Workshops that make bags, shoes and seat covers sew the same closed seams hundreds of times a day. By hand, the seams wander and each piece ties up a skilled sewer. These shops need a programmable pattern sewing machine. The operator lays the work in, starts a stored pattern, and takes out a finished piece with its threads trimmed.

The machine stands in a dry workshop with lint and leather dust, and runs for a full shift. One standing operator loads it from the front. It must roll to a new place and stay put there. The shops already stock DPx17 needles and M bobbins, and the machine must use both. Single-phase mains and compressed air at 5 bar are at hand. We expect to build 200 machines a year.

An emergency stop must take the power from every motor. Where moving parts run beside or under fixed ones, fingers must not be trapped.

| Need | Target or limit |
|---|---|
| Sewing field | 600 mm across, 400 mm deep |
| Work with its template | 4 kg, up to 6 mm thick |
| Sewing speed, short stitches | at least 2,200 stitches/min |
| Feed speed between seams | at least 350 mm/s |
| Work surface above floor | 850 to 950 mm |
| Footprint, doors shut | at most 1,450 mm wide, 1,750 mm deep |
| Height | at most 1,550 mm |
| Mass | at most 500 kg |
| Electrical supply | 230 V, at most 2,000 W |
| Finger gaps at moving parts | at least 25 mm (ISO 13854) |

# The design

## What the field demands

The needle must reach every point of 600 x 400 mm. If the work moves, the table has to hold a clamp frame wider than the field plus its whole travel. A frame 680 wide that moves 300 each way sweeps 1,280 mm, so the table is 1,310 wide. It is 1,580 deep, because the feed drive needs room behind the field.

At 2,200 stitches/min a turn lasts 27 ms, and the needle is clear of the work for about half of that. This sets the hardest load on the feed.

## Who moves, and from where

| Choice | Taken | Alternative, and why it loses |
|---|---|---|
| Motion | Work moves under a fixed head | With a moving head, the hook below must follow the needle while holding a gap of 0.07 mm |
| Y drive | Behind the field, with two arms reaching over the table | Carriers through slots in the table would let lint and thread into the drive |
| Y screws | One at each side | The arm's pillar fills the middle, and a single side screw would be racked by a carriage 300 mm off centre |
| Y transmission | Ball screws, lead 20 | A direct 24-tooth 5 mm belt pulley moves 120 mm a turn, so even a motor's full 4.5 Nm gives only 236 N a side, against about 565 N from a screw |
| X motor | Folded behind the beam by a 1:1 belt | In line with the screw it would end beyond x = 510, and the hood's wall stands at 451 + 25 = 476, where it clears the beam's hose eye |

## Feed forces, and the limit they set

At 400 mm/s a 20 mm lead turns at 1,200 rpm, where each Y motor still gives 2 Nm. Two screws then push with 2 x 2 Nm x 2π / 0.020 m x 0.9 = about 1,100 N. The X axis is rated at 550 N.

The gantry with 4 kg of work weighs about 45 kg by estimate, so 1,100 N accelerates it at about 24 m/s². A 3 mm step from rest to rest takes 2 x √(0.003/24) = 22 ms, even before counting the rotors. At this rated force, stop-and-go sewing of 3 mm stitches therefore tops out below 1,400/min. Above that the feed runs on without a halt, and long stitches and corners slow the spindle. This stays open: half a turn at 2,200/min lasts 13.6 ms, in which the feed, rotors left out, steps only 24 x 0.0136² / 4 = 0.0011 m, or 1.1 mm. The buyer must say how long a short stitch is. For 3 mm the feed needs about 65 m/s², so more force or a lighter gantry; a much larger X motor would add to the mass that Y moves.

## Arms that reach over the table

Each Y arm is 50 x 20 steel plate on two guide blocks, running 3 mm above the table. From the front block to the X rail is 378 mm. Bare, 100 N there bends it by 100 x 378³ / (3 x 7.0×10⁹) = 0.26 mm. A 20 x 50 aluminium rib bolted on top, ending 205 mm short of the rail, cuts this to about 0.06 mm if its joint doesn't slip.

The beam is an aluminium extrusion with a high seat for the rail and a low shelf for the screw, and only these two seats are skimmed. A sheet cover and a strip keep most of the lint off the X screw.

## Gripping a frame from one edge

Two guided cylinders of 25 mm bore press with 2 x 491 mm² x 0.5 N/mm² = 490 N, but they stand behind the field, nearly 490 mm from the frame's front. A flat frame would grip mainly at the rear. The side arms are therefore set down 0.85° at the root and cambered 0.7° more. Pressed flat, the front should grip with about 40 N, an estimate still to be tested. Lifted, the clamp opens 23 mm at the cylinders and 13 mm at the front.

The window is 634 x 416. Its 17 mm side margins leave room for the foot's neck, which leans left of the needle.

## A long arm with a low head

The pillar stands 632 mm behind the needle, so the beam's rear face stops 17 mm ahead of it. The arm is a hollow iron casting, 120 x 132 with 8 mm walls. A needle force of 350 N bends it by 350 x 632³ / (3 x 110,000 x 9.8×10⁶) = about 0.03 mm, before its cover windows are allowed for. The cylinders' tops run 112 mm above the table, so the head's underside is cut up to about 122 behind the needle to let them pass.

## Needle, hook and foot

- **Spindle:** a 750 W servo drives the main shaft directly at 2,500 rpm. Its 7.2 Nm peak on a 20.5 mm crank gives 350 N at mid-stroke.
- **Needle bar:** the bar's own 88 g at 262 rad/s loads the crank pin with 0.088 x 262² x 0.0205 x 1.39 = 172 N. The rod therefore runs on needle rollers, and the crank carries a counterweight.
- **Hook:** it must turn twice per stitch. A 1:1 toothed belt drives the lower shaft, and 48:24 gears in an oil bath double the speed. M bobbins call for a large rotary hook.
- **Foot:** an eccentric hops it 6 to 7.5 mm through a toggle. A geared stepper shifts the toggle's upper pivot, which sets the low point from 0.6 to 7.6 mm above the plate.
- **Trimmer:** a geared stepper gives 1.1 Nm on a 12 mm crank, or 92 N at its pin. The knife cuts against a sprung fixed blade while a solenoid opens the main thread tension.
- **Oil:** wicks feed the bushes and plain link eyes. A felt-lined pan under the hook catches the drips.

## Pieces and processes at 200 a year

| Pieces | Material | Process, and what it asks |
|---|---|---|
| Bed, arm, head | Cast iron | Sand cast; draft, open core prints in arm and head, 3 mm stock on machined faces |
| Stand | S235 tube and plate | Sawn or laser cut, welded, powder coated; closed tubes are vented |
| Doors, hood, covers | DC01 sheet | Laser cut and bent; inside radius equals thickness |
| Table | Plywood under 304 skins | Three routed boards, dowelled at the seams |
| Clamp frame, feed plate | Stainless 304 | Laser cut; the frame's arms are cambered in rolls |
| Beam | 6063-T6 | Extruded, sawn, two seats skimmed |
| Y arms, bulkhead | S235 | Laser cut, drilled or machined |
| Bearing blocks, motor plates, gear case | 6061-T6 | Milled |
| Long shafts | C45 | Bright bar, ground |
| Needle and foot bars | Hardened shaft steel | Sawn, ground centreless |
| Rods, links, bushes | Phosphor bronze | Milled or turned; drilled for oil |
| Take-up lever | 7075-T6 | Milled, for low mass |
| Hook gears | 42CrMo4 | Hobbed, induction hardened |
| Knives | O1 | Laser cut, hardened, ground |

Motors, guides, ball screws, belts, hook, cylinders, casters, rubber feet and controls are bought.

## Leads that follow the beam

The beam's leads pass through glands in brackets on the Y ribs and hang freely between bed and table. Air reaches the carriage through recoil hoses. The head's leads meet at a junction board on the arm.

One contact of the stop button drops the contactor that feeds every motor and solenoid; the other opens the drives' enable inputs. The clamp valve is bistable, so the clamp doesn't lift when power fails, and a dump valve vents its pressing side.

## Building it around an endless belt

1. Weld and coat the stand, then fit the cabinet's units.
2. Hang the lower shaft, gears and hook on the bed, and lower it into the stand's lugs on its four M12 studs. These set the needle plate flush with the table.
3. Fit the Y drive, table, beam and carriage.
4. Build the sewing head as a unit with the hook belt hanging in its pillar, and bolt it to the bed on a dowel and a diamond pin.
5. Slide the lower pulley into the slack belt and tension it with the idler, which shifts 6 mm each way.
6. Fit covers and doors.

For service, the bobbin is under a lift-out hatch, the cabinet has three doors and a screwed rear panel, and the hood draws back off its leads through a slit, once its hose tie and the two angles beside the arm are off.

## Check against the brief

| Target | Verdict |
|---|---|
| Field 600 x 400 | Met; travels are 600 and 400 |
| Work 4 kg | To be tested at full feed speed |
| Work 6 mm thick | Met; clamp opens 13 mm at its tightest, foot sets to 7.6 mm and so just touches the work, whose top lies at 1.7 + 6 = 7.7 on the feed plate |
| 2,200 stitches/min | Spindle gives 2,500, but the feed can halt only for stitches up to 1.1 mm; longer ones wait for the buyer's answer and a quicker feed, and seam quality with the feed running on is to be tested |
| Feed 350 mm/s | Met; both axes rated at 400 |
| Work surface 850 to 950 | Met; 900 |
| Footprint | Met as drawn, 1,310 x about 1,590; screens, light curtain and wider finger gaps must fit into the 140 mm of width and 160 mm of depth that are left, which is still to be checked |
| Height | Met; about 1,370 at the screen |
| Mass 500 kg | Met by estimate, 380 kg; to be weighed |
| 2,000 W | Outputs total 750 + 600 + 190 = 1,540 W; input to be measured |
| Finger gaps 25 mm | Missed: 25 under the hood and at its walls, but 5 between cylinders and head at the front end of travel, 13 at the pillar, and between clamp frame and foot under 5 at the field's front, rear and left edges and 13 at its right one. The hood hangs from angles beside the arm, as the screws of a bar under the arm would leave 12. Its Y sensor sits in a nut welded on top, as a nut below the sheet would leave about 20. Its walls stand at 476, past the beam's hose eye, as at 413 they would leave 5.5 on the right and 14 on the left. The pillar must still move back, and cylinders and head be set further apart. How far is to be worked out for 25 everywhere; a longer arm bends more. The clamp frame and its window must grow too, unless the buyer agrees to the light curtain as the guard there |
| DPx17 needles, M bobbins | Met; the needle bar is bored 2.1 for the 2.0 shank, and the hook is bought with an M bobbin |
| Lint and leather dust, full shift | Not shown: the controller is IP54 and the feed supply IP65, but the vents have no filters. Filters, wipers for the Y screws and the drives' heat over a shift are to be worked out |
| Threads trimmed | To be tested |
| Emergency stop | Met in the circuit; to be tested, as no motor has a brake and the axes coast. The drives must brake them first, with their enable inputs still on, and a safety relay cut these and the motors' power after a short delay, still to be worked out, but the clamp must vent at once |
| Rolls and stays put | Rolls on four braked casters, 150 kg each; staying put is to be tested, as the feed pushes back on the stand. Y alone peaks at 2 x 4.5 Nm x 2π / 0.020 m x 0.9 = about 2,540 N, which needs a grip of 2,540 / (380 x 9.81) = 0.68, about all that rubber gives and twice what locked nylon wheels do on a smooth floor. Four rubber feet under the sills therefore screw down and take the weight off the wheels, and the controller holds the feed to its rated forces: √(1,100² + 550²) = 1,230 N needs only 0.33 |

Other weak spots remain. The clamp grips lightly at its front and closes without a guard, and the hood's mouth is open. Fixed screens must close the sides, and a light curtain across the front must halt feed, needle and clamp when a hand reaches in; its distance follows from the stopping time. At a hand's 2,000 mm/s (ISO 13855) the depth left allows at most 160 / 2,000 = 80 ms, still to be measured, above all on the clamp. The foot may be fully lifted only with the needle up: the controller sees to this, but anyone turning the handwheel must lower the foot first.

None of the changes called for here and in the table is in the model that follows yet; all of them hold up release.

design.py (build123d, millimetres) builds the pieces and their assembly, and ends with product, the parts list, where each made piece names the folder of its shop programs. Its other words: bodies: what moves as one, the first standing still; joins: how the copies of a body hold; joints: a tree, each at 0 in the pose drawn; stops: copies that meet at the end of a range; loops: pins that close a linkage; couples: gears, screws, belts and cables; springs: their two ends; cables: drawn only; order: each copy with the way it comes from, and how far; show: about six seconds of the product at work; along: threaded on before the wire is fixed; yearly: how many are made in a year; spec: the ratings, loads, sizes and flows of such a product; drives: what moves each axis; tools: tool points with their payload; unit: two parts of one bought reducer or screw. Part 1 of 6:

FILE: design.py
"""Programmable pattern sewing machine, field 600 x 400."""

import cmath
import math
from collections import defaultdict
from functools import cache, wraps

from build123d import *


# Datums. Stand: the floor. Bed, table and feed: the table top. Arm, head and hook: the needle hole.
TABLE_Z, NEEDLE_Y = 900, -130
FIELD_X, FIELD_Y = 600, 400
POSE_X, POSE_Y = 50, 150

# Stand
TUBE, TUBE_WALL, TUBE_R = 50, 3, 5
CAB_X, CAB_D, CAB_Z0, CAB_Z1 = 475, 1000, 90, 860
POST_X, MULLION_X = CAB_X - TUBE / 2, 200
SILL_Z, LINTEL_Z = CAB_Z0 + TUBE, CAB_Z1 - TUBE
BAY = POST_X - MULLION_X - TUBE
BAY_X = (POST_X + MULLION_X) / 2
NOSE_Y = -430
BEARER_Z, THICK_WALL = 710, 4  # tubes that are tapped and the top rails have the thick wall
LUG_W, LUG_T, LUG_HOLE = 40, 12, 16  # the bed can be shifted 2 each way on its lugs
GLAND_PLATE_Y, GLAND_D = 6, 16
GLANDS = {"mains in": (152, 812), "mains out": (152, 772), "trimmer": (-110, 800), "air 1": (-152, 812), "air 2": (-152, 772)}
BRACE, BRACE_RUN, CASTER_PLATE_T, CASTER_PLATE_PLAY = 30, 122, 12, 0.2
STAND_FOOT_X = 345  # clear of the casters' brake pedals as these swivel
SMALL_TUBE, BRACE_L = (BRACE, 2, 3), BRACE_RUN * math.sqrt(2)
FLOOR_T, FLOOR_INSET = 4, 40
SHEET, PANEL_T, PAN_DEPTH = 1.5, 2, 20
EDGE_BREAK = 0.3  # on the cut edges of sheets that a hand meets
DOOR_GAP, DOOR_LIFT, PIVOT_EDGE, PIVOT_IN = 4, 1.6, 25, 10
FRONT_DOOR = (2 * MULLION_X - TUBE - 2 * DOOR_GAP, BEARER_Z - TUBE / 2 - SILL_Z - DOOR_LIFT - DOOR_GAP)
SIDE_DOOR = ((CAB_D - 2 * TUBE - 3 * DOOR_GAP) / 2, LINTEL_Z - SILL_Z - DOOR_LIFT - DOOR_GAP)
FRONT_PIVOT_X = FRONT_DOOR[0] / 2 - PIVOT_EDGE
SIDE_PIVOT_YS = (TUBE + DOOR_GAP + PIVOT_EDGE, CAB_D - TUBE - DOOR_GAP - PIVOT_EDGE)
PULL_W, PULL_H, PULL_EDGE, PULL_Z = 20, 96, 55, 412
REAR_SCREW_XS, INLET_AT, INLET_EAR, REAR_EARTH_AT = (-350, 0, 350), (300, 200), 21, (380, 260)
AIR_UNIT_AT, AIR_EARS = (-310, 570), (62, 25)
CATCH_IN, CATCH_PITCH, FRONT_CATCH_X, SIDE_CATCH_YS = 56, 30, -130, (450, 550)
PEDAL_AT, PEDAL_LEAD_AT = (265, -410), (260, 150)
# Units on the cabinet floor: middle x, y, and width, length, height
CONTROLLER, SUPPLY = (200, 480, 220, 380, 180), (-60, 300, 115, 215, 50)
CONTACTOR, VALVE = (-60, 560, 55, 75, 85), (-300, 200, 35, 140, 60)
DRIVE_XS, DRIVE = (-330, -250, -170), (0, 760, 53, 140, 97)

# Table
TABLE_X, TABLE_Y0, TABLE_R, SEAM_X = 655, -580, 45, 340
BOARD_T, SKIN_T = 38, 2
WELL_Y = 316  # the opening under the hood begins here
RAIL_SCREW_X, RAIL_SCREW_YS = 441, (-250, 130, 310, 490, 670, 850)
CROSS_SCREW_XS = (265, 385)
SEAM_DOWEL, SEAM_DOWEL_YS = (10, 50), (-520, -300, -80, 140, 280)
HATCH_X, HATCH_Y0 = 78, -160
OIL_PAN_X, OIL_PAN_Y0, OIL_PAN_H = 128, -290, 96
OIL_PAN_SCREWS = [(s * (OIL_PAN_X + 12), y) for s in (-1, 1) for y in (-270, -40)]
SWITCH_AT, SWITCH_EAR = (430, -505), 60
TABLE_SADDLES = {"mains in": (310, -230), "mains out": (270, -240)}

# Hood
HOOD_X, HOOD_Y0, HOOD_H, HOOD_T, HOOD_FOOT = 478, 320, 140, 2, 22
HOOD_SIDE_Y0 = {1: 386, -1: 490}  # the side walls are cut back for the carriage and the cable bracket
HOOD_SCREW_X, HOOD_SCREW_YS = HOOD_X + 14, (520, 745, 970)
Y_SENSOR_AT = (280, 340)  # sees the X motor; the beam homes slowly to its front bumpers, then back to this edge
Y_SENSOR_NOSE = 8  # through the nut on top of the hood, and flush with the sheet's underside
HOOD_BEARER_X, HOOD_BEARER_Y, HOOD_BEARER_T, HOOD_EARTH_AT = 100, 467, 4, (305, 930)
HOOD_BEARER_W, HOOD_BEARER_H, HOOD_BEARER_SCREW_Z = 19, 38, 26
HOOD_STUDS = [(s * 86, NEEDLE_Y + HOOD_BEARER_Y) for s in (-1, 1)]
SPOOL_AT, WINDER_SPOOL_AT, SPOOL_PIN = (-100, 420), (-100, 490), (10, 70)
WINDER = (-100, 590, 56, 90, 45)  # as the units on the cabinet floor
SERVO_LEAD_AT, LEAD_SLIT, LEAD_WINDOW_YS = (0, 812), 12, (880, 940)
HOOD_VENT, HOOD_VENT_X, HOOD_VENT_Y, HOOD_VENTS, HOOD_VENT_PITCH = (50, 6), 240, 955, 6, 50
AIR_LOOP_AT, GROMMET_D = (620, 110), 28

# Bed
BED_Y0, BED_Y1, BED_X, BED_NOSE_X = -105, 945, 280, 90
PAD_Z, DECK_Z, DECK_UNDER, HANGER_Z, RIB_Z, BED_Z0 = -44, -47, -57, -60, -127, -130
STOCK = 3  # on machined faces of castings
MOUNTS = [(-68, 80), (68, 80), (-245, 920), (245, 920)]  # M12 studs, on which the needle plate is set flush with the table
MOUNT_GRIP, FOOT_BOLT_WELL = 18, (20, 25)
BED_CLAMP_HOLES = [(-60, 20), (60, 20), (-205, 760), (205, 760)]  # hold the casting while it is milled
SHAFT_GUARD_SCREWS, BED_EARTH_AT = [(x, y) for x in (-86, 86) for y in (170, 410, 650)], (212, 925)

# Guides HGR20 with HGH20CA blocks
RAIL_W, RAIL_H, RAIL_PITCH, RAIL_SEAT = 20, 17.5, 60, 9
BLOCK_W, BLOCK_L, BLOCK_H, BLOCK_HOLES, BLOCK_THREAD = 44, 77.5, 30, (32, 36), 6
# Ball screws SFU1620 in BK12 and BF12 supports
SCREW_D, LEAD, SCREW_H, NUT_TOP, NUT_L, NUT_HOLES = 16, 20, 25, 22, 50, (40, 24)
BF_L, BK_L, SUPPORT_PITCH, END_GAP, BUMPER_T = 20, 25, 46, 7, 5
# Steppers NEMA 34
NEMA34, NEMA34_HOLES, NEMA34_PILOT, NEMA34_SHAFT, Y_MOTOR_L, X_MOTOR_L, MOTOR_PLATE_T = 86, 69.6, 73, 14, 98, 136, 12

# Y feed
Y_RAIL_X, Y_SCREW_X, Y_START, Y_RAIL_L = 245, 150, 324, 600
Y_SCREW_Z = PAD_Z + SCREW_H
Y_ARM_Z, Y_ARM_T, Y_ARM_W = Y_SCREW_Z + NUT_TOP, 20, 50
Y_RIB_W, Y_RIB_H, Y_RIB_END, Y_RIB_SCREW_YS = 20, 50, 12, (357, 387, 472, 557, 587)
DROP_X, DROP_Y, DROP_T = 310, sum(Y_RIB_SCREW_YS[-2:]) / 2, 4  # where the beam's leads hang down between bed and table
Y_RAIL_Z = Y_ARM_Z - BLOCK_H
Y_BLOCK_YS = (Y_START + 44 + POSE_Y, Y_START + 156 + POSE_Y)
Y_NUT_Y = Y_START + BF_L + END_GAP + POSE_Y
Y_BK_Y = Y_START + BF_L + 2 * END_GAP + NUT_L + FIELD_Y
Y_MOTOR_Y, Y_PLATE_SCREW = 897, 58

# Beam and X feed
BEAM_X, BEAM_Y0, BEAM_STEP_Y, BEAM_Y1, BEAM_SKIM = 400, 115, 165, 235, 1
BEAM_Z0 = Y_ARM_Z + Y_ARM_T
SHELF_Z = BEAM_Z0 + 25
X_RAIL_Y, X_RAIL_L, X_SCREW_Y, X_START = 140, 780, 200, -372
X_SCREW_Z = SHELF_Z + SCREW_H
CARRIAGE_Z, CARRIAGE_T = X_SCREW_Z + NUT_TOP, 10
BEAM_Z1 = CARRIAGE_Z - BLOCK_H
X_BLOCK_X = 41
X_NUT_X = X_START + BF_L + END_GAP + FIELD_X / 2
X_BK_X = X_START + BF_L + 2 * END_GAP + NUT_L + FIELD_X
X_MOTOR_X, X_BELT_SPAN, X_MOTOR_DROP, X_PLATE_LEDGE = 342, 90, 5, 28
X_MOTOR_Y, X_MOTOR_Z = X_SCREW_Y + math.sqrt(X_BELT_SPAN**2 - X_MOTOR_DROP**2), X_SCREW_Z - X_MOTOR_DROP
FINGER_GAP = 25  # ISO 13854: all that runs in under the hood's edge stays so far below it
X_PLATE_TOP, X_PLATE_Y0, X_PLATE_Y1 = HOOD_H - HOOD_T - FINGER_GAP - SHEET, BEAM_STEP_Y + 1 + SHEET, 336
SCREW_COVER_XS, SCREW_COVER_Z, SCREW_COVER_SCREW_XS = (-376, X_MOTOR_X - 26), CARRIAGE_Z + CARRIAGE_T + 3, (-320, -155, 10, 175)
CAP_L, CAP_SCREW_XS = 115, (305, 380)
HOSE_EYE_Y, HOSE_EYE_OUT, HOSE_POST_L = 128, 33, 30
BRACKET_T, BRACKET_BEND_Y, BRACKET_LEAD, BRACKET_SCREWS = 4, 178, (-425, 35), [(-388, 185), (-388, 222)]
TERMINAL_BOX = (-437, 135, 42, 58, 50)
X_SENSOR_AT, X_SENSOR_H = (-335, 231), 15  # its upper half faces the ball nut's housing

# Carriage and clamp
APRON_X, APRON_Y0, APRON_T, APRON_Z0 = 240, 100, 10, 4
APRON_SCREW_XS, FEED_SCREW_XS, FEED_SCREW_Z = (-66, -22, 22, 66), (-130, -65, 0, 65, 130), 12
FRAME_X, FRAME_Y0, FRAME_Y1, WINDOW_MARGIN = 340, -415, 96, (17, 8)
FEED_Z, FEED_T, FRAME_T = 0.2, 1.5, 8
TAPE_W, GLIDE_T, GRIP_T = 20, 0.18, 1
# The frame's side arms are set down at their roots and cambered ahead of them, in degrees; pressed flat, its front grips with 40 N and each side with 80 N
FRAME_SET, FRAME_CAMBER, FRAME_CAMBER_L = 0.85, 0.7, 250
BAR_X, BAR_Y0, BAR_Y1, BAR_H, BAR_T, BAR_END_R = 265, 35, 54, 25, 5, 12
BAR_Z = FEED_Z + FEED_T + GRIP_T + FRAME_T
BAR_SCREWS = [(x, 47) for x in (-250, -125, 0, 125, 250)]
SHIM_T = 5
CYLINDER_X, CYLINDER_Y, CLAMP_LIFT = 190, APRON_Y0 - SHIM_T - 21, 23  # of a stroke of 25, so that the shut clamp still presses
CYLINDER_Z = BAR_Z + 16 + CLAMP_LIFT
CYLINDER_HOLES, CYLINDER_PLATE_HOLES = [(x, z) for x in (-17, 17) for z in (12, 36)], (78, 26)  # MGPM 25, with M6 in its plate
CYLINDER_W, PORT_ZS, PORT_D, PORT_L, PORT_PITCH = 93, (18, 40), 9.7, 5.5, 0.907  # G1/8

# Arm
ARM_X, ARM_Y0, ARM_Y1, ARM_Z0, ARM_Z1, ARM_WALL = 60, 92, 740, 140, 272, 8
THROAT, FOOT_X, FOOT_Y0, FOOT_Y1, FOOT_TOP = 632, 95, 612, 845, -16
FOOT_BOLTS = [(x, y) for x in (-78, 78) for y in (645, 820)]
FOOT_DOWELS = [(-85, 730), (85, 730)]
FOOT_DOWEL, HEAD_DOWEL, PILLOW_DOWEL = (8, 24, 11), (5, 30, 8), (4, 12, 6.5)  # diameter, length, length pressed in
DIAMOND_PRESS, DIAMOND_PLAY, DIAMOND_LAND = 0.01, 0.03, 0.25  # diamond pins: shank over size, head under size, lands as a share of the diameter
PIN_FLANGE, PIN_FLANGE_T, PIN_RECESS, PIN_RECESS_DEPTH = 3, 1, 4, 1.3  # their flange and the recess that traps it, so much wider than the pin
SHAFT_Z, SHAFT_D, SHAFT_FIT = 196, 15, 0.02
MAIN_Y0, MAIN_Y1, LOWER_Y0, LOWER_Y1 = 30, 702, 69, 678
UPPER_BLOCK_YS, LOWER_BLOCK_YS = (283, 628), (120, 375, 625)
BEARING_D, BEARING_W, BEARING_SEAT = 32, 9, 31.98  # 6002 in an N7 seat
PILLOW_W, PILLOW_T, PILLOW_H, PILLOW_PITCH, PILLOW_SEAT = 60, 16, 21.5, 46, 12
PULLEY_Y, PULLEY_L, BELT_W, COUPLING_Y = 649, 26, 15, 679
PILLOW_DOWEL_X, COLLAR_L, COLLAR_NOSE = 14, 13, 5
IDLER_AT, IDLER_D, IDLER_Y, IDLER_T, IDLER_SHIFT = complex(19.8, 135), 32, 647, 4, 6  # on the back of the hook's belt, set by shifting its bracket
SERVO, SERVO_PILOT, SERVO_HOLES, SERVO_SHAFT = 80, 70, 90 / math.sqrt(2), 19  # 80 flange
WHEEL_Y, WHEEL_D, WHEEL_X0, WHEEL_X1 = 225, 62, 71, 105
BOSS_X, WHEEL_SPIGOT, WHEEL_PCD, MITRE_BACK = 62, 46, 60, 37
ARM_WINDOWS = [(40, 190, 305), (44, 545, 700)]  # half width, front, rear
COVER_SCREWS = [(x, y) for x in (-47, 47) for y in (110, 270, 430)]
SKIRT_YS, SKIRT_H = (490, 650), 22
LID_X, LID_Y0, LID_Y1, LID_H = 48, 470, 700, 22
LID_SCREWS = [(x, y) for x in (-30, 30) for y in (LID_Y0 - 12, LID_Y1 + 12)]
MOTOR_COVER_Y0, MOTOR_COVER_Y1, MOTOR_COVER_Z0 = 722, 965, 158
MOTOR_COVER_SCREWS = [(x, 730) for x in (-40, 0, 40)]
BOARD_Y, BOARD_SIZE, BOARD_HOLES, LEAD_HOLE_Y = 640, (76, 84), (66, 74), 570
PCB_T, SOCKET_Y, SOCKET_XS, HARNESS_AT = 1.6, -24, {"panel": 19, "wiper": 10, "release": 1, "lift": -8, "stop": -17}, (0, 34)
GUIDE_SCREWS = [(-14, 535), (-14, 565)]

# Head
HEAD_X, HEAD_Y0, HEAD_Y1, HEAD_Z0, HEAD_Z1, CHIN_X, CHEEK_Z = 54, -22, 80, 85, 268, 36, 138
FACE_T, FACE_WALL, FACE_R = 23, 3, 4
HEAD_BOLTS = [(x, z) for x in (-45, 45) for z in (150, 256)]
HEAD_DOWELS = [(-46, 163), (46, 163)]
FACE_SCREWS = [(-26, 94), (26, 94), (-11, 254)]
FORK_SCREWS = [(-11, 105), (11, 105)]
THREAD_PLATE_SCREWS, TENSION_AT = [(41, 208), (73, 186)], [(54, 180), (64, 208)]
THREAD_PLATE_ZS, THREAD_EYE_OUT, THREAD_EYE_YS = (158, 272), 12, (70, 46, 39)
RELEASE_D, RELEASE_L, RELEASE_WASHER_T = 20, 18, 0.8
TANK_YS, TANK_ZS, TANK_W, TANK_OUTLET, TANK_SCREWS = (8, 64), (204, 240), 20, (16, 231), [(1, 222), (71, 222)]
GUARD_X, GUARD_Y, GUARD_Z, GUARD_W, GUARD_T = 94, 21, 122, 22, 3
GUARD_SCREWS = [(21, GUARD_Y), (32, GUARD_Y)]
STOP_AT, STOP_BUTTON_AT, STOP_D = (15, 190), (-44, -24), 50
STOP_BRACKET_T, STOP_BRACKET_SCREWS = 4, [(60, 184), (72, 184)]
STOP_SCREWS = [(STOP_BUTTON_AT[0] + s * 18, STOP_BUTTON_AT[1]) for s in (-1, 1)]
POST_AT, POST_FOOT_T, POST_H, SCREEN_LEAN = (-36, 48), 5, 44, 10
POST_SCREWS = [(2, 36), (2, 60)]
SCREEN_W, SCREEN_H, SCREEN_T, SCREEN_BOSS, SCREEN_PIVOT, TILT_R, TILT = 216, 148, 38, 10, 80, 35, 15
YOKE_T, YOKE_W, YOKE_H = 3, 50, 98

# Needle, take-up and foot
CRANK_R, ROD_L, LINK_T, SIDE_PLAY = 20.5, 52, 6, 0.1
PIN_D, CRANK_PIN_D, PIN_PLAY = 6, 8, 0.04
ROD_T, ROLLER_D, ROLLER_SEAT, ROLLER_EYE = 8, 12, 11.98, 17  # HK0808 in an R6 seat
BAR_D, BAR_L, SHORT_L, BUSH_D, BUSH_L = 8, 225, 78, 14, 40
BUSH_BORE = BAR_D + 0.03  # closes to size when the bush is pressed in
BUSH_OIL, OIL_WAY = 29, 3  # the oil hole, from one end
NEEDLE_TIP_Z, NEEDLE_L, NEEDLE_EYE, NEEDLE_SHANK, NEEDLE_GRIP = 27, 43, 38.9, 2, 10  # DPx17
FOOT_BAR_X, FOOT_Z, TOE_W, TOE_H, LOWER_BUSH_Z = -22, 8, 7, 20, 74
TAKEUP_ARM, TAKEUP_LINK, TAKEUP_EYE, EYELET_D = 35, 44, complex(82, 22), 5
THROW, ECCENTRIC_D, FOOT_ROD_L, UPPER_LINK_L, LOWER_LINK_L = 4, 25, 34, 42, 46
STRAP_D, STRAP_W, STRAP_SEAT = 37, 7, 36.98  # ball bearing 6805 on the eccentric, in an N7 seat
LIFT_R, LIFT_REST, LIFT_SWING = 22, 30, 70
SENSOR_D, SENSOR_L, LIFT_SENSOR_AT = 4, 25, (-18, 227)  # it sees the lift crank while the foot is down
ROD_Y, CRANK_T, TOGGLE_Y = 13.1, 13, 47  # the two stacks of links lie before and behind the crank
LAYER, LEVER_Y = LINK_T + SIDE_PLAY, ROD_Y + ROD_T + SIDE_PLAY
ECCENTRIC_Y = TOGGLE_Y + LAYER
UPPER_LINK_Y = ECCENTRIC_Y + STRAP_W + SIDE_PLAY

# Hook, trimmer and wiper
HOOK_Z, HOOK_D, HOOK_TIMING = -27.5, 42, 201  # the point meets the needle 1.5 above its eye
MODULE, PINION_TEETH, GEAR_TEETH, BACKLASH = 1.5, 24, 48, 0.1
LOWER_Z = HOOK_Z - MODULE * (PINION_TEETH + GEAR_TEETH) / 2
HOUSING_X, HOUSING_Y0, HOUSING_Y1, CHEEK_Y0, CHEEK_UNDER, PLATE_T = 64, 28, 65, -20, -22, 3
HOOK_BUSH_Y, HOOK_FLOAT, SCARF_Y, POINT_GAP = 27.5, 0.04, 0.35, 0.07  # hook and pinion are set to the ends of the bronze bush with a feeler gauge
CASE_Y0, CASE_L, CASE_R, CASE_WALL, GASKET_T, SEAL_D, SEAL_W = HOOK_BUSH_Y + BUSH_L, 35, 47, 8, 0.5, 24, 7
PLATE_Y1 = CASE_Y0 + CASE_L + 1.5  # the needle plate covers the gear case's filler
HOUSING_BOLTS, HOUSING_HOLE = [(-45, 45), (45, 45)], 7  # the housing shifts on its bolts to set the gap between hook and needle
PLATE_SCREWS = [(x, y) for x in (-58.5, 58.5) for y in (-10, 58)]
KNIFE_X, KNIFE_SHAFT, KNIFE_CRANK_R, KNIFE_CRANK_SWING, KNIFE_WELL_Z, LEDGE_Z = -38, 6, 12, 110, -14, -5.7
KNIFE_PIVOT, KNIFE_PIN, KNIFE_SENSOR_AT = 40j, 4, (28, 13)
KNIFE_SCREWS, FINGER_SCREWS = [(34, 0), (46, 0)], [(36, -7), (50, -7)]
WIPER_AT, WIPER_T, WIPER_SCREWS = (22, 68), 1, [(17, 12), (29, 12)]
WIPER_L, WIPER_REST, WIPER_SWING = 46.5, 51, 90  # it parks above the lifted clamp frame, and swings over the shut one
LOWER_EYE_XS, LOWER_EYE_DROP, BAR_EYE_X = (10, 40), 9, 6.2

# Metric threads and screws
PITCH = {2.5: 0.45, 3: 0.5, 4: 0.7, 5: 0.8, 6: 1, 8: 1.25, 12: 1.75}
CLEAR = {2.5: 2.9, 3: 3.4, 4: 4.5, 5: 5.5, 6: 6.6, 8: 9, 12: 13.5}
CAP_HEAD = {2.5: 4.5, 3: 5.5, 4: 7, 5: 8.5, 6: 10, 8: 13, 12: 18}
CLINCH = {3: (4.2, 6.3, 1.5), 4: (5.4, 7.9, 2)}  # hole, body, height
KEY = {2.5: 2, 3: 2.5, 4: 3, 5: 4, 6: 5, 8: 6, 12: 10}

RIGHT, LEFT, BACK, FRONT, UP, DOWN = (1, 0, 0), (-1, 0, 0), (0, 1, 0), (0, -1, 0), (0, 0, 1), (0, 0, -1)
SIDES, CUT = (-1, 1), Mode.SUBTRACT


def apex(a, from_a, b, from_b):
    """The pin that lies at these distances from pins a and b (x + iz), to the right of the line from a to b."""
    span = abs(b - a)
    run = (from_a**2 - from_b**2 + span**2) / (2 * span)
    return a + (b - a) / span * complex(run, -math.sqrt(from_a**2 - run**2))


# Pins of the head's linkages (x + iz) with the needle at the top
CRANK_PIN = complex(0, SHAFT_Z + CRANK_R)
NEEDLE_PIN = CRANK_PIN - 1j * ROD_L
TAKEUP_PIVOT = complex(-34, 236)
TAKEUP_PIN = apex(CRANK_PIN, TAKEUP_ARM, TAKEUP_PIVOT, TAKEUP_LINK)
ECCENTRIC_AT = complex(-THROW, SHAFT_Z)
LIFT_AT = complex(6, 236)
LIFT_PIN = LIFT_AT - cmath.rect(LIFT_R, math.radians(LIFT_REST))
KNEE_PIN = apex(LIFT_PIN, UPPER_LINK_L, ECCENTRIC_AT, FOOT_ROD_L)
FOOT_PIN = complex(FOOT_BAR_X, KNEE_PIN.imag - math.sqrt(LOWER_LINK_L**2 - (KNEE_PIN.real - FOOT_BAR_X) ** 2))


# ---------------------------------------------------------------- Features

FEATURES, UNDER_WAY = {}, []


def piece(build):
    """Builds a piece once, and keeps its bends, its machined holes and its shape before them."""

    @cache
    @wraps(build)
    def built():
        UNDER_WAY.append({"holes": [], "bends": [], "blank": None})
        part = build()
        FEATURES[build.__name__] = UNDER_WAY.pop()
        return part

    return built


def along(at, z_dir, x_dir=None):
    return Plane(origin=at, x_dir=x_dir or (RIGHT if abs(z_dir[2]) > 0.9 else UP), z_dir=z_dir).location


def grid(pitches, u=0, v=0):
    return [(u + a * pitches[0] / 2, v + b * pitches[1] / 2) for a in SIDES for b in SIDES]


def ring_of(d, count):
    return [(d / 2 * math.cos(k * math.tau / count), d / 2 * math.sin(k * math.tau / count)) for k in range(count)]


def rail_holes(length):
    return [RAIL_PITCH * (k + 0.5) for k in range(length // RAIL_PITCH)]


def both_sides(half):
    return [*half, *((-p[0], *p[1:]) for p in reversed(half) if p[0])]


def outline(points, r=0):
    """A polygon of (u, v) or (u, v, corner radius)."""
    points = [(p[0], p[1], p[2] if len(p) > 2 else r) for p in points]
    if sum(a[0] * b[1] - a[1] * b[0] for a, b in zip(points, points[1:] + points[:1])) < 0:
        points.reverse()
    with BuildSketch() as sketch:
        Polygon(*(p[:2] for p in points), align=None)
        for radius in sorted({p[2] for p in points} - {0}):
            fillet([v for v in sketch.vertices() if any(p[2] == radius and math.dist(p[:2], (v.X, v.Y)) < 1e-5 for p in points)], radius)
    return sketch.sketch


def oblong(u0, u1, v0, v1, r=0):
    return outline([(u0, v0), (u1, v0), (u1, v1), (u0, v1)], r)


def disc(d, u=0, v=0):
    with BuildSketch() as sketch:
        with Locations((u, v)):
            Circle(d / 2)
    return sketch.sketch


def pad(sketch, axis, start, end, mode=Mode.ADD, draft=0):
    """Extrudes a sketch along X (drawn in y, z), Y (x, z) or Z (x, y)."""
    way = Vector({"X": RIGHT, "Y": BACK, "Z": UP}[axis])
    face = (Pos(way * start) * {"X": Plane.YZ, "Y": Plane.XZ, "Z": Plane.XY}[axis].location * sketch).face()
    way *= math.copysign(1, end - start)
    extrude(face if face.normal_at().dot(way) > 0 else -face, abs(end - start), dir=way, taper=draft, mode=mode)


def block(x0, x1, y0, y1, z0, z1, mode=Mode.ADD):
    with Locations(((x0 + x1) / 2, (y0 + y1) / 2, (z0 + z1) / 2)):
        Box(abs(x1 - x0), abs(y1 - y0), abs(z1 - z0), mode=mode)


def rounds(points, way, d, length, mode=Mode.ADD):
    with Locations(*(along(p, way) for p in points)):
        Cylinder(d / 2, length, align=(Align.CENTER, Align.CENTER, Align.MIN), mode=mode)


def turned(*profile, mode=Mode.ADD):
    """Revolves (diameter, z) or (diameter, z, radius) about Z."""
    revolve((Plane.XZ * outline([(p[0] / 2, *p[1:]) for p in profile])).face(), Axis.Z, mode=mode)


def holes(part, points, way, d, depth, kind="drill", blind=False, counter=None, sink=0):
    """Machined holes: "drill", "tap", "ream" or "bore" (flat floor). counter: (diameter, depth). sink: diameter of a 90 degree countersink or lead-in."""
    record = UNDER_WAY[-1]
    if record["blank"] is None:
        record["blank"] = part.part
    core = {"tap": round(d - PITCH.get(d, 0), 2), "ream": round(d - 0.2, 1)}.get(kind, d)
    core_depth = depth + (blind and {"tap": 3 * PITCH.get(d, 0), "ream": 0.5}.get(kind, 0))
    wide, sunk = counter or (0, 0)
    mouth = [(wide / 2, 0), (wide / 2, sunk)] * bool(counter) + ([(sink / 2, sunk), (d / 2, sunk + (sink - d) / 2)] if sink else [(d / 2, sunk)])
    floor = [(0, depth)]
    if blind and kind != "bore":
        floor = [(core / 2, depth), (core / 2, core_depth)] * (core != d) + [(0, core_depth + core / 2 / math.tan(math.radians(59)))]
    cutter = Solid.revolve((Plane.XZ * outline([(0, 0), *mouth, (d / 2, depth), *floor])).face(), 360, Axis.Z)
    with Locations(*(along(p, way) for p in points)):
        add(cutter, mode=CUT)
    record["holes"].append(dict(points=points, way=way, d=d, depth=depth, kind=kind, blind=blind, counter=counter, sink=sink, core=core, core_depth=core_depth))


def flange(parent, start, end, leg, t, angle=90):
    """Bends a leg (a length, or a sketch) on the edge from start to end of a flat whose underside is the plane parent.
    The leg lies left of that edge, and the inside radius is t. Gives the leg's own plane."""
    a, b, up = parent.from_local_coords(start), parent.from_local_coords(end), parent.z_dir
    edge = (b - a).normalized()
    hinge = Axis(a + up * 2 * t, edge) if angle > 0 else Axis(a - up * t, -edge)
    revolve(Face(Wire.make_polygon([a, b, b + up * t, a + up * t])), hinge, abs(angle))
    swing = Axis((0, 0, 0), hinge.direction)
    plane = Plane(hinge.position + (a - hinge.position).rotate(swing, abs(angle)), edge, up.rotate(swing, abs(angle)))
    extrude((plane * (leg if isinstance(leg, Sketch) else oblong(0, (b - a).length, 0, leg))).face(), t, dir=plane.z_dir)
    UNDER_WAY[-1]["bends"].append(dict(parent=parent, plane=plane, start=start, end=end, angle=angle, radius=t))
    return plane


def square_tube(axis, start, end, size=TUBE, wall=TUBE_WALL, r=TUBE_R):
    half = size / 2
    pad(oblong(-half, half, -half, half, r), axis, start, end)
    pad(oblong(wall - half, half - wall, wall - half, half - wall, r - wall), axis, start, end, CUT)


def link_outline(length, d0, d1, width, r=3):
    with BuildSketch() as sketch:
        Circle(d0 / 2)
        with Locations((length, 0)):
            Circle(d1 / 2)
        Rectangle(length, width, align=(Align.MIN, Align.CENTER))
        fillet([v for v in sketch.vertices() if abs(abs(v.Y) - width / 2) < 1e-5], r)
    return sketch.sketch


def involute_wheel(teeth):
    """A spur wheel of 20 degrees, with a tooth on +x."""
    pitch, pressure = MODULE * teeth / 2, math.radians(20)
    base, root, tip = pitch * math.cos(pressure), pitch - 1.25 * MODULE, pitch + MODULE
    involute = lambda r: math.tan(math.acos(min(base / r, 1))) - math.acos(min(base / r, 1))
    half = lambda r: (math.pi * MODULE / 2 - BACKLASH) / (2 * pitch) + involute(pitch) - involute(r)
    spot = lambda r, a: (r * math.cos(a), r * math.sin(a))
    low, step = max(base, root), math.tau / teeth
    with BuildSketch() as sketch:
        with BuildLine():
            for a in (k * step for k in range(teeth)):
                for s in SIDES:
                    ThreePointArc(*(spot(r, a + s * half(r)) for r in (low, (low + tip) / 2, tip)))
                    if low > root:
                        Line(spot(root, a + s * half(low)), spot(low, a + s * half(low)))
                ThreePointArc(spot(tip, a - half(tip)), spot(tip, a), spot(tip, a + half(tip)))
                ThreePointArc(spot(root, a + half(low)), spot(root, a + step / 2), spot(root, a + step - half(low)))
        make_face()
    return sketch.sketch


# ---------------------------------------------------------------- Stand

INNER_X, HALF = CAB_X - TUBE, TUBE / 2


@piece
def make_corner_post():
    with BuildPart() as p:
        square_tube("Z", 0, LINTEL_Z - CAB_Z0)
    return p.part


def table_holes(p, points, wall=TUBE_WALL):
    """For screws that bear on the upper wall, with room for the socket in the lower one"""
    holes(p, [(x, y, -HALF) for x, y in points], UP, 16, wall)
    holes(p, [(x, y, HALF - wall) for x, y in points], UP, CLEAR[6], wall)


def top_rail(side):
    with BuildPart() as p:
        square_tube("Y", NOSE_Y, CAB_D, wall=THICK_WALL)
        table_holes(p, [(side * (RAIL_SCREW_X - POST_X), y) for y in RAIL_SCREW_YS], THICK_WALL)
        if side > 0:
            holes(p, [(HALF - PIVOT_IN, y, -HALF) for y in SIDE_PIVOT_YS], UP, 4, THICK_WALL, "tap")
    return p.part


@piece
def make_left_top_rail():
    return top_rail(-1)


@piece
def make_right_top_rail():
    return top_rail(1)


def vent(p):
    holes(p, [(0, 0, -HALF)], UP, 5, THICK_WALL)  # lets the air out during welding


@piece
def make_left_sill():
    with BuildPart() as p:
        square_tube("Y", TUBE - CAB_D / 2, CAB_D / 2 - TUBE)
        vent(p)
    return p.part


@piece
def make_right_sill():
    with BuildPart() as p:
        square_tube("Y", TUBE - CAB_D / 2, CAB_D / 2 - TUBE, wall=THICK_WALL)
        vent(p)
        holes(p, [(HALF - PIVOT_IN, y - CAB_D / 2, HALF) for y in SIDE_PIVOT_YS], DOWN, 4, THICK_WALL, "tap")
    return p.part


@piece
def make_front_sill():
    with BuildPart() as p:
        square_tube("X", -INNER_X, INNER_X, wall=THICK_WALL)
        vent(p)
        holes(p, [(FRONT_PIVOT_X, PIVOT_IN - HALF, HALF)], DOWN, 4, THICK_WALL, "tap")
        holes(p, [(s * STAND_FOOT_X, 0, -HALF) for s in SIDES], UP, CLEAR[12], THICK_WALL)
    return p.part


@piece
def make_rear_sill():
    with BuildPart() as p:
        square_tube("X", -INNER_X, INNER_X, wall=THICK_WALL)
        holes(p, [(s * STAND_FOOT_X, 0, -HALF) for s in SIDES], UP, CLEAR[12], THICK_WALL)
        holes(p, [(x, HALF, 0) for x in REAR_SCREW_XS], FRONT, 4, THICK_WALL, "tap")
    return p.part


@piece
def make_mullion():
    with BuildPart() as p:
        square_tube("Z", 0, CAB_Z1 - SILL_Z)
    return p.part


@piece
def make_lintel():
    with BuildPart() as p:
        square_tube("X", -BAY / 2, BAY / 2)
        table_holes(p, [(x - BAY_X, 0) for x in CROSS_SCREW_XS])
    return p.part


@piece
def make_nose_rail():
    with BuildPart() as p:
        square_tube("X", -INNER_X, INNER_X)
        table_holes(p, [(s * x, 0) for s in SIDES for x in CROSS_SCREW_XS])
    return p.part


@piece
def make_front_bearer():
    with BuildPart() as p:
        square_tube("X", HALF - MULLION_X, MULLION_X - HALF, wall=THICK_WALL)
        holes(p, [(FRONT_PIVOT_X, PIVOT_IN - HALF, -HALF)], UP, 4, THICK_WALL, "tap")
    return p.part


@piece
def make_rear_bearer():
    with BuildPart() as p:
        square_tube("X", -INNER_X, INNER_X, wall=THICK_WALL)
        holes(p, [(x, HALF, 0) for x in REAR_SCREW_XS], FRONT, 4, THICK_WALL, "tap")
    return p.part


@piece
def make_brace():
    half = BRACE_L / 2
    with BuildPart() as p:
        square_tube("X", -half - BRACE, half + BRACE, *SMALL_TUBE)
        pad(outline(both_sides([(half + BRACE, -BRACE), (half - BRACE, BRACE)])), "Z", -BRACE, BRACE, Mode.INTERSECT)
        holes(p, [(0, BRACE / 2, 0)], FRONT, 5, 2)
    return p.part


@piece
def make_caster_plate():
    """Plugs the foot of a post, pushed into one corner; four more lie under the sills and take the rubber feet."""
    half = HALF - TUBE_WALL - CASTER_PLATE_PLAY
    with BuildPart() as p:
        pad(oblong(-half, half, -half, half, 4), "Z", 0, CASTER_PLATE_T)
        holes(p, [(0, 0, 0)], UP, 12, CASTER_PLATE_T, "tap")
    return p.part


@piece
def make_bed_lug():
    with BuildPart() as p:
        pad(oblong(-LUG_W / 2, LUG_W / 2, -66, 22, 5), "Z", 0, LUG_T)
        rounds([(0, 0, 0)], UP, LUG_HOLE, LUG_T, CUT)
    return p.part


@piece
def make_gland_plate():
    """Closes the cabinet round the bed's nose."""
    side, notch, top = MULLION_X - HALF, BED_NOSE_X + 4, CAB_Z1 - 2
    with BuildPart() as p:
        pad(outline(both_sides([(side, BEARER_Z + HALF), (side, top), (notch, top, 3), (notch, TABLE_Z + RIB_Z - 6, 3)])), "Z", 0, PANEL_T)
        rounds([(x, z, 0) for x, z in GLANDS.values()], UP, GLAND_D + 0.3, PANEL_T, CUT)
    return p.part


def ears(unit, x=0):
    return [(unit[0] + x, unit[1] + s * (unit[3] / 2 + 9)) for s in SIDES]


UNIT_SCREWS = [e for unit in (CONTROLLER, SUPPLY, CONTACTOR, VALVE) for e in ears(unit)] + [e for x in DRIVE_XS for e in ears(DRIVE, x)]
CATCH_SCREWS = [(FRONT_CATCH_X + s * CATCH_PITCH / 2, CATCH_IN) for s in SIDES] + [(CAB_X - CATCH_IN, y + s * CATCH_PITCH / 2) for y in SIDE_CATCH_YS for s in SIDES]
EARTH_AT, EARTH_BAR = (380, 900), (340, 820, 16, 80, 10)
FLOOR_SADDLES = {"mains rear": (345, 690), "mains front": (345, 300)}


@piece
def make_cabinet_floor():
    front, side, rear, y0, y1 = MULLION_X - HALF - 1, CAB_X - FLOOR_INSET, INNER_X - 1, TUBE + 1, CAB_D - TUBE - 1
    with BuildPart() as p:
        pad(outline(both_sides([(front, FLOOR_INSET), (front, y0), (side, y0), (side, y1), (rear, y1), (rear, CAB_D - FLOOR_INSET)]), 2), "Z", 0, FLOOR_T)
        rounds([(*PEDAL_LEAD_AT, 0)], UP, GLAND_D + 0.3, FLOOR_T, CUT)
        holes(p, [(x, y, FLOOR_T) for x, y in UNIT_SCREWS + CATCH_SCREWS + ears(EARTH_BAR) + [EARTH_AT, *FLOOR_SADDLES.values()]], DOWN, 4, FLOOR_T, "tap")
    return p.part


def fixed_pan(width, t):
    """A panel with its two upright edges turned in; its outside is z = 0."""
    x, y = width / 2 - 2 * t, (LINTEL_Z - SILL_Z) / 2
    pad(oblong(-x, x, -y, y), "Z", 0, t)
    for s in SIDES:
        flange(Plane.XY, (s * x, s * y), (s * x, -s * y), PAN_DEPTH - 2 * t, t)


PANEL_Z = (SILL_Z + LINTEL_Z) / 2


@piece
def make_right_front_panel():
    with BuildPart() as p:
        fixed_pan(BAY, PANEL_T)
    return p.part


@piece
def make_left_front_panel():
    with BuildPart() as p:
        fixed_pan(BAY, PANEL_T)
        rounds([(s * AIR_EARS[0] - AIR_UNIT_AT[0] - BAY_X, AIR_UNIT_AT[1] + AIR_EARS[1] - PANEL_Z, 0) for s in SIDES], UP, CLINCH[4][0], PANEL_T, CUT)
    return p.part


@piece
def make_side_panel():
    with BuildPart() as p:
        fixed_pan(CAB_D - 2 * TUBE, SHEET)
    return p.part


def door_stud(height, pull):
    """The earth stud, near the lower pivot."""
    return 40, (80 - height / 2) * (1 if pull else -1)


def door(width, height, pull):
    """A pan whose outside is z = 0, with its pivots on x = 0."""
    x0, x1, y, leg = 2 * SHEET - PIVOT_EDGE, width - PIVOT_EDGE - 2 * SHEET, height / 2 - 2 * SHEET, PAN_DEPTH - 2 * SHEET
    with BuildPart() as p:
        pad(oblong(x0, x1, -y, y), "Z", 0, SHEET)
        for start, end in (((x0 + 1, y), (x1 - 1, y)), ((x1 - 1, -y), (x0 + 1, -y)), ((x0, 1 - y), (x0, y - 1)), ((x1, y - 1), (x1, 1 - y))):
            flange(Plane.XY, start, end, leg, SHEET)
        rounds([(0, -height, PIVOT_IN)], BACK, PIN_D + 0.2, 2 * height, CUT)
        rounds([(*door_stud(height, pull), 0)], UP, 4, SHEET, CUT)
        if pull:
            u, v = width - PIVOT_EDGE - PULL_EDGE, PULL_Z - SILL_Z - DOOR_LIFT - height / 2
            pad(oblong(u - PULL_W / 2, u + PULL_W / 2, v - PULL_H / 2, v + PULL_H / 2, 2), "Z", 0, SHEET, CUT)
    return p.part


@piece
def make_front_door():
    return door(*FRONT_DOOR, True)


@piece
def make_side_door():
    return door(*SIDE_DOOR, True)


@piece
def make_plain_door():
    return door(*SIDE_DOOR, False)


REAR_SCREWS = [(x, z) for x in REAR_SCREW_XS for z in (CAB_Z0 + HALF, BEARER_Z)]


@piece
def make_rear_panel():
    """Its raised middle closes the gap between the table's wings."""
    side, shoulder, neck = CAB_X - 5, CAB_Z1 - CAB_Z0 - 5, SEAM_X - 3
    with BuildPart() as p:
        with BuildSketch():
            add(outline(both_sides([(side, 5), (side, shoulder), (neck, shoulder), (neck, TABLE_Z - CAB_Z0 - 3)]), 5))
            with Locations((0, -CAB_Z0)):
                with Locations(*REAR_SCREWS):
                    Circle(CLEAR[4] / 2, mode=CUT)
                with Locations((-150, 230), (150, 620)), GridLocations(110, 20, 3, 4):
                    SlotOverall(90, 6, mode=CUT)
                with Locations(INLET_AT):  # IEC 60320 C20 inlet
                    RectangleRounded(32.4, 24.4, 1, mode=CUT)
                    with GridLocations(2 * INLET_EAR, 0, 2, 1):
                        Circle(CLINCH[3][0] / 2, mode=CUT)
                with Locations(REAR_EARTH_AT):
                    Circle(2, mode=CUT)
        extrude(amount=SHEET)
    return p.part


# ---------------------------------------------------------------- Table and hood

CROSS_SCREW_YS = (NOSE_Y + HALF, HALF)
CENTRE_SCREWS = [(s * CROSS_SCREW_XS[0], y) for s in SIDES for y in CROSS_SCREW_YS]
WING_SCREWS = [(RAIL_SCREW_X, y) for y in RAIL_SCREW_YS] + [(CROSS_SCREW_XS[1], y) for y in CROSS_SCREW_YS]


def wing_outline(side):
    return outline([(0, TABLE_Y0), (side * (TABLE_X - SEAM_X), TABLE_Y0, TABLE_R), (side * (TABLE_X - SEAM_X), CAB_D, TABLE_R), (0, CAB_D)])


def seam_holes(p, x, side):
    """For the dowels that keep the boards flush."""
    holes(p, [(x, y, BOARD_T / 2) for y in SEAM_DOWEL_YS], (side, 0, 0), SEAM_DOWEL[0], SEAM_DOWEL[1] / 2 + 1, blind=True)


def wing_board(side):
    with BuildPart() as p:
        pad(wing_outline(side), "Z", 0, BOARD_T)
        holes(p, [(side * (x - SEAM_X), y, 0) for x, y in WING_SCREWS], UP, 4.2, 28, blind=True)
        holes(p, [(side * (HOOD_SCREW_X - SEAM_X), y, BOARD_T) for y in HOOD_SCREW_YS], DOWN, 3, 24, blind=True)
        seam_holes(p, 0, side)
        if side > 0:
            holes(p, [(SWITCH_AT[0] + s * SWITCH_EAR - SEAM_X, SWITCH_AT[1], 0) for s in SIDES], UP, 3, 24, blind=True)
    return p.part


@piece
def make_left_board():
    return wing_board(-1)


@piece
def make_right_board():
    return wing_board(1)


def hook_well():
    return oblong(10 - HATCH_X, HATCH_X - 10, NEEDLE_Y + HATCH_Y0 + 10, NEEDLE_Y + PLATE_Y1 + 6, 10)


@piece
def make_centre_board():
    with BuildPart() as p:
        pad(oblong(-SEAM_X, SEAM_X, TABLE_Y0, WELL_Y), "Z", 0, BOARD_T)
        pad(hook_well(), "Z", 0, BOARD_T, CUT)
        holes(p, [(x, y, 0) for x, y in CENTRE_SCREWS], UP, 4.2, 28, blind=True)
        holes(p, [(x, y, 0) for x, y in [*OIL_PAN_SCREWS, *TABLE_SADDLES.values()]], UP, 3, 25, blind=True)
        for s in SIDES:
            seam_holes(p, s * SEAM_X, -s)
    return p.part


@piece
def make_oil_pan():
    """Guards the hook, and holds the felt that soaks up its oil."""
    t = SHEET
    x, y0, y1, wall = OIL_PAN_X - 2 * t, OIL_PAN_Y0 + 2 * t, -5, OIL_PAN_H - 4 * t
    with BuildPart() as p:
        pad(oblong(-x, x, y0, y1), "Z", 0, t)
        for start, end in (((x, y1 - 1), (x, y0 + 1)), ((-x, y0 + 1), (-x, y1 - 1))):
            side = flange(Plane.XY, start, end, wall, t, -90)
            flange(side, (0, wall), (math.dist(start, end), wall), 20, t)
        flange(Plane.XY, (x - 1, y0), (1 - x, y0), OIL_PAN_H - 2 * t - 1, t, -90)
        rounds([(u, v, t - OIL_PAN_H) for u, v in OIL_PAN_SCREWS], UP, 5, t, CUT)
    return p.part


@piece
def make_wing_skin():
    with BuildPart() as p:
        pad(wing_outline(1), "Z", 0, SKIN_T)
        rounds([(HOOD_SCREW_X - SEAM_X, y, 0) for y in HOOD_SCREW_YS], UP, 5, SKIN_T, CUT)
    return p.part


@piece
def make_centre_skin():
    gap = 0.3
    opening = [(HATCH_X + gap, HATCH_Y0 - gap, 10), (HATCH_X + gap, CHEEK_Y0), (HOUSING_X + gap, CHEEK_Y0), (HOUSING_X + gap, PLATE_Y1 + gap, 3)]
    with BuildPart() as p:
        pad(oblong(-SEAM_X, SEAM_X, TABLE_Y0, WELL_Y), "Z", 0, SKIN_T)
        pad(Pos(0, NEEDLE_Y) * outline(both_sides(opening), 1), "Z", 0, SKIN_T, CUT)
    return p.part


@piece
def make_bobbin_hatch():
    with BuildPart() as p:
        pad(outline(both_sides([(HATCH_X, HATCH_Y0, 10), (HATCH_X, CHEEK_Y0 - 0.3, 2)])), "Z", 0, SKIN_T)
        rounds([(0, HATCH_Y0 + 30, 0)], UP, 18, SKIN_T, CUT)
    return p.part


@piece
def make_hood():
    t = HOOD_T
    x, y0, y1, wall, slot = HOOD_X - 2 * t, HOOD_Y0 + 2 * t, CAB_D - 2 * t, HOOD_H - 4 * t, ARM_X + 4
    left_x, slot_end, lip = BEAM_X - FINGER_GAP, NEEDLE_Y + ARM_Y1 + 4, HOOD_BEARER_X + 4
    throat = both_sides([(-lip, y0), (-lip, y0 + 3, 1), (-slot, y0 + 3, 3), (-slot, slot_end, 8)])
    top = [(-left_x, y0), *throat, (x, y0), (x, y1), (-x, y1), (-x, HOOD_SIDE_Y0[-1]), (-left_x, HOOD_SIDE_Y0[-1], 8)]
    with BuildPart() as p:
        pad(outline(top), "Z", 0, t)
        pad(oblong(x - 3, x + 3, HOOD_SIDE_Y0[1] - 4, HOOD_SIDE_Y0[1], 1.5), "Z", 0, t, CUT)  # bend relief
        for start, end in (((x - 2, y0), (lip, y0)), ((-lip, y0), (-left_x, y0))):
            flange(Plane.XY, start, end, 6, t)
        for start, end in (((x, y1 - 2), (x, HOOD_SIDE_Y0[1])), ((-x, HOOD_SIDE_Y0[-1]), (-x, y1 - 2))):
            side = flange(Plane.XY, start, end, wall, t, -90)
            flange(side, (0, wall), (math.dist(start, end), wall), HOOD_FOOT - t, t)
        flange(Plane.XY, (2 - x, y1), (x - 2, y1), HOOD_H - 2 * t - 1, t, -90)
        rounds([(s * HOOD_SCREW_X, y, t - HOOD_H) for s in SIDES for y in HOOD_SCREW_YS], UP, 5, t, CUT)
        rounds([(*Y_SENSOR_AT, 0)], UP, 12.5, t, CUT)
        rounds([(*SERVO_LEAD_AT, 0)], UP, GROMMET_D, t, CUT)
        block(-LEAD_SLIT / 2, LEAD_SLIT / 2, slot_end, SERVO_LEAD_AT[1], 0, t, CUT)  # the leads slip out here as the hood is drawn back
        with BuildSketch(), Locations(*((s * HOOD_VENT_X, HOOD_VENT_Y) for s in SIDES)), GridLocations(HOOD_VENT_PITCH, 0, HOOD_VENTS, 1):
            SlotOverall(*HOOD_VENT, rotation=90)
        extrude(amount=t, mode=CUT)
        rounds([(HOOD_X, AIR_LOOP_AT[0], AIR_LOOP_AT[1] + t - HOOD_H)], LEFT, CLINCH[4][0], t, CUT)
        rounds([(*SPOOL_AT, 0), (*WINDER_SPOOL_AT, 0)], UP, CLEAR[4], t, CUT)
        rounds([(u, v, 0) for u, v in ears(WINDER)], UP, CLINCH[4][0], t, CUT)
        rounds([(*HOOD_EARTH_AT, 0), *((u, v, 0) for u, v in HOOD_STUDS)], UP, 4, t, CUT)
    return p.part


@piece
def make_hood_bearer():
    """An angle on the arm's side, from which one side of the hood's slot hangs; its corner is the origin."""
    t, half, reach, leg = HOOD_BEARER_T, HOOD_BEARER_W / 2, HOOD_BEARER_X - ARM_X, HOOD_BEARER_H - 2 * HOOD_BEARER_T
    with BuildPart() as p:
        pad(outline([(2 * t, -half), (reach, -half, 3), (reach, half, 3), (2 * t, half)]), "Z", 0, t)
        flange(Plane.XY, (2 * t, -half), (2 * t, half), outline([(0, 0), (2 * half, 0), (2 * half, leg, 3), (0, leg, 3)]), t)
        rounds([(HOOD_STUDS[1][0] - ARM_X, 0, 0)], UP, CLEAR[5], t, CUT)
        rounds([(0, 0, HOOD_BEARER_SCREW_Z)], RIGHT, 8, t, CUT)  # wide on its M6 screw, to meet the hood
    return p.part


@piece
def make_spool_pin():
    with BuildPart() as p:
        turned((0, 0), (SPOOL_PIN[0] - 1, 0), (SPOOL_PIN[0], 0.5), (SPOOL_PIN[0], SPOOL_PIN[1] - 1), (SPOOL_PIN[0] - 2, SPOOL_PIN[1]), (0, SPOOL_PIN[1]))
        holes(p, [(0, 0, 0)], UP, 4, 8, "tap", True)
    return p.part


# ---------------------------------------------------------------- Bed


def bed_pocket(points):
    with BuildPart() as p:
        pad(outline(points, 8), "Z", BED_Z0 - 2 * STOCK, DECK_UNDER, draft=2)
        fillet(p.faces().sort_by(Axis.Z)[-1].edges(), 4)
    return p.part

BED_PADS = [(-66, 66, NEEDLE_Y + HOUSING_Y0, NEEDLE_Y + 61)] + [
    (*sorted((s * x0, s * x1)), y0, y1)
    for s in SIDES
    for x0, x1, y0, y1 in (
        (54, FOOT_X + 2, NEEDLE_Y + FOOT_Y0, NEEDLE_Y + FOOT_Y1),
        (Y_SCREW_X - 34, Y_SCREW_X + 34, Y_START - 3, Y_START + BF_L + 3),
        (Y_SCREW_X - 34, Y_SCREW_X + 34, Y_BK_Y - 3, Y_BK_Y + BK_L + 3),
        *((x - 9, x + 9, Y_MOTOR_Y - 16, Y_MOTOR_Y + 4) for x in (Y_SCREW_X - Y_PLATE_SCREW, Y_SCREW_X + Y_PLATE_SCREW)),
    )
]
RAIL_PAD = (Y_RAIL_X - 14, Y_RAIL_X + 17, Y_START - 3, Y_START + Y_RAIL_L + 3)
Y_SUPPORT_SCREWS = [(s * Y_SCREW_X + k * SUPPORT_PITCH / 2, y) for s in SIDES for k in SIDES for y in (Y_START + BF_L / 2, Y_BK_Y + 6, Y_BK_Y + BK_L - 6)]
Y_PLATE_SCREWS = [(s * Y_SCREW_X + k * Y_PLATE_SCREW, Y_MOTOR_Y - MOTOR_PLATE_T / 2) for s in SIDES for k in SIDES]
Y_RAIL_SCREWS = [(s * Y_RAIL_X, Y_START + y) for s in SIDES for y in rail_holes(Y_RAIL_L)]


@cache
def bed_casting():
    """A deck on ribs, open below and parted at the deck's top."""
    notch_y, inner, outer = Y_MOTOR_Y - 16, Y_SCREW_X - 47, Y_SCREW_X + 47
    edge = [(BED_NOSE_X, BED_Y0), (BED_NOSE_X, 120, 60), (BED_X, 315, 20), (BED_X, BED_Y1), (outer, BED_Y1), (outer, notch_y, 3), (inner, notch_y, 3), (inner, BED_Y1)]
    channel = [(76, -93), (76, 41), (46, 57), (46, 103), (76, 119), (76, 486), (60, 498), (60, 532), (76, 544), (76, 660), (60, 672), (60, 702)]
    bays = [[(96, 148), (256, 312), (96, 312)], [(96, 324), (266, 324), (266, 560), (96, 560)], [(96, 570), (266, 570), (266, 898), (220, 898), (220, 867), (96, 867)]]
    with BuildPart() as p:
        pad(outline(both_sides(edge), 10), "Z", DECK_Z, RIB_Z, draft=1.5)
        add(bed_pocket(both_sides(channel)), mode=CUT)
        add(bed_pocket(both_sides([(84, 715), (84, BED_Y1 - 14)])), mode=CUT)
        for s in SIDES:
            for bay in bays:
                add(bed_pocket([(s * x, y) for x, y in bay]), mode=CUT)
            pad(oblong(s * RAIL_PAD[0], s * RAIL_PAD[1], *RAIL_PAD[2:], 5), "Z", DECK_Z, Y_RAIL_Z + 3 + STOCK, draft=2)
        for x0, x1, y0, y1 in BED_PADS:
            pad(oblong(x0, x1, y0, y1, 4), "Z", DECK_Z, PAD_Z + STOCK, draft=3)
        deck = max(p.faces().filter_by_position(Axis.Z, DECK_Z - 0.1, DECK_Z + 0.1), key=lambda face: face.area)
        fillet([edge for foot in deck.inner_wires() if foot.bounding_box().size.Y > 25 for edge in foot.edges()], 2.5)
        for y in LOWER_BLOCK_YS:
            pad(oblong(-34, 34, NEEDLE_Y + y - 11, NEEDLE_Y + y + 11, 5), "Z", DECK_UNDER, HANGER_Z - STOCK, draft=3)
        for x, y in MOUNTS:
            pad(disc(34, x, y), "Z", RIB_Z, BED_Z0 - STOCK, draft=3)
        for half, y0, y1 in ((52, HOUSING_Y1 - 2, PLATE_Y1 + 2), (37, PULLEY_Y - 6, PULLEY_Y + 60), (37, *LEAD_WINDOW_YS)):  # gear case, belt, cables
            pad(oblong(-half, half, NEEDLE_Y + y0, NEEDLE_Y + y1, 6), "Z", DECK_UNDER, DECK_Z, CUT, draft=3)
    return p.part


@piece
def make_bed():
    deck = PAD_Z - DECK_UNDER
    with BuildPart() as p:
        add(bed_casting())
        block(4 - RAIL_PAD[0], RAIL_PAD[0] - 4, BED_Y0, BED_Y1, PAD_Z, 0, CUT)
        block(-Y_RAIL_X - RAIL_W / 2, Y_RAIL_X + RAIL_W / 2, BED_Y0, BED_Y1, Y_RAIL_Z, 0, CUT)
        block(-BED_X, BED_X, BED_Y0, BED_Y1, Y_RAIL_Z + 3, 0, CUT)
        block(-BED_X, BED_X, BED_Y0, BED_Y1, BED_Z0 - 10, BED_Z0, CUT)
        for y in LOWER_BLOCK_YS:
            block(-36, 36, NEEDLE_Y + y - 13, NEEDLE_Y + y + 13, HANGER_Z - 10, HANGER_Z, CUT)
        holes(p, [(x, y, Y_RAIL_Z) for x, y in Y_RAIL_SCREWS], DOWN, 5, 13, "tap", True)
        holes(p, [(x, y, PAD_Z) for x, y in Y_SUPPORT_SCREWS], DOWN, 6, deck, "tap")
        holes(p, [(x, NEEDLE_Y + y, PAD_Z) for x, y in HOUSING_BOLTS], DOWN, 6, deck, "tap")
        holes(p, [(x, y, PAD_Z) for x, y in Y_PLATE_SCREWS], DOWN, 6, 14, "tap", True)
        holes(p, [(x, NEEDLE_Y + y, PAD_Z) for x, y in FOOT_DOWELS], DOWN, 8, 12, "ream", True, sink=9)
        holes(p, [(x, y, DECK_Z) for x, y in BED_CLAMP_HOLES], DOWN, CLEAR[8], DECK_Z - DECK_UNDER)
        holes(p, [(x, y, BED_Z0) for x, y in MOUNTS], UP, 12, MOUNT_GRIP + 4, "tap", True)
        holes(p, [(x, y, RIB_Z) for x, y in SHAFT_GUARD_SCREWS + [BED_EARTH_AT]], UP, 4, 9, "tap", True)
        holes(p, [(x, NEEDLE_Y + y, RIB_Z) for x, y in FOOT_BOLTS], UP, CLEAR[12], PAD_Z - RIB_Z, counter=FOOT_BOLT_WELL)
        holes(p, [(s * PILLOW_PITCH / 2, NEEDLE_Y + y, HANGER_Z) for s in SIDES for y in LOWER_BLOCK_YS], UP, 6, DECK_Z - HANGER_Z, "tap")
        holes(p, [(s * PILLOW_DOWEL_X, NEEDLE_Y + y, HANGER_Z) for s in SIDES for y in LOWER_BLOCK_YS], UP, 4, 7, "ream", True)
    return p.part


@piece
def make_shaft_guard():
    """Closes the bed's channel under the lower shaft and its belt."""
    with BuildPart() as p:
        pad(outline(both_sides([(44, 12), (44, 108), (94, 108), (94, 708)]), 5), "Z", 0, SHEET)
        rounds([(x, y, 0) for x, y in SHAFT_GUARD_SCREWS], UP, CLEAR[4], SHEET, CUT)
    return p.part


# ---------------------------------------------------------------- Arm


def parted(profile, half, r):
    """A side view drawn out to both sides of the parting plane x = 0, with draft and rounded edges."""
    with BuildPart() as p:
        pad(profile, "X", 0, half, draft=1)
        fillet(p.faces().sort_by(Axis.X)[-1].edges(), r)
        mirror(about=Plane.YZ)
    return p.part


def lozenge(half, v0, v1, r):
    lean = half * math.tan(math.radians(2))
    return outline(both_sides([(0, v0 - lean), (half, v0, r), (half, v1, r), (0, v1 + lean)]))
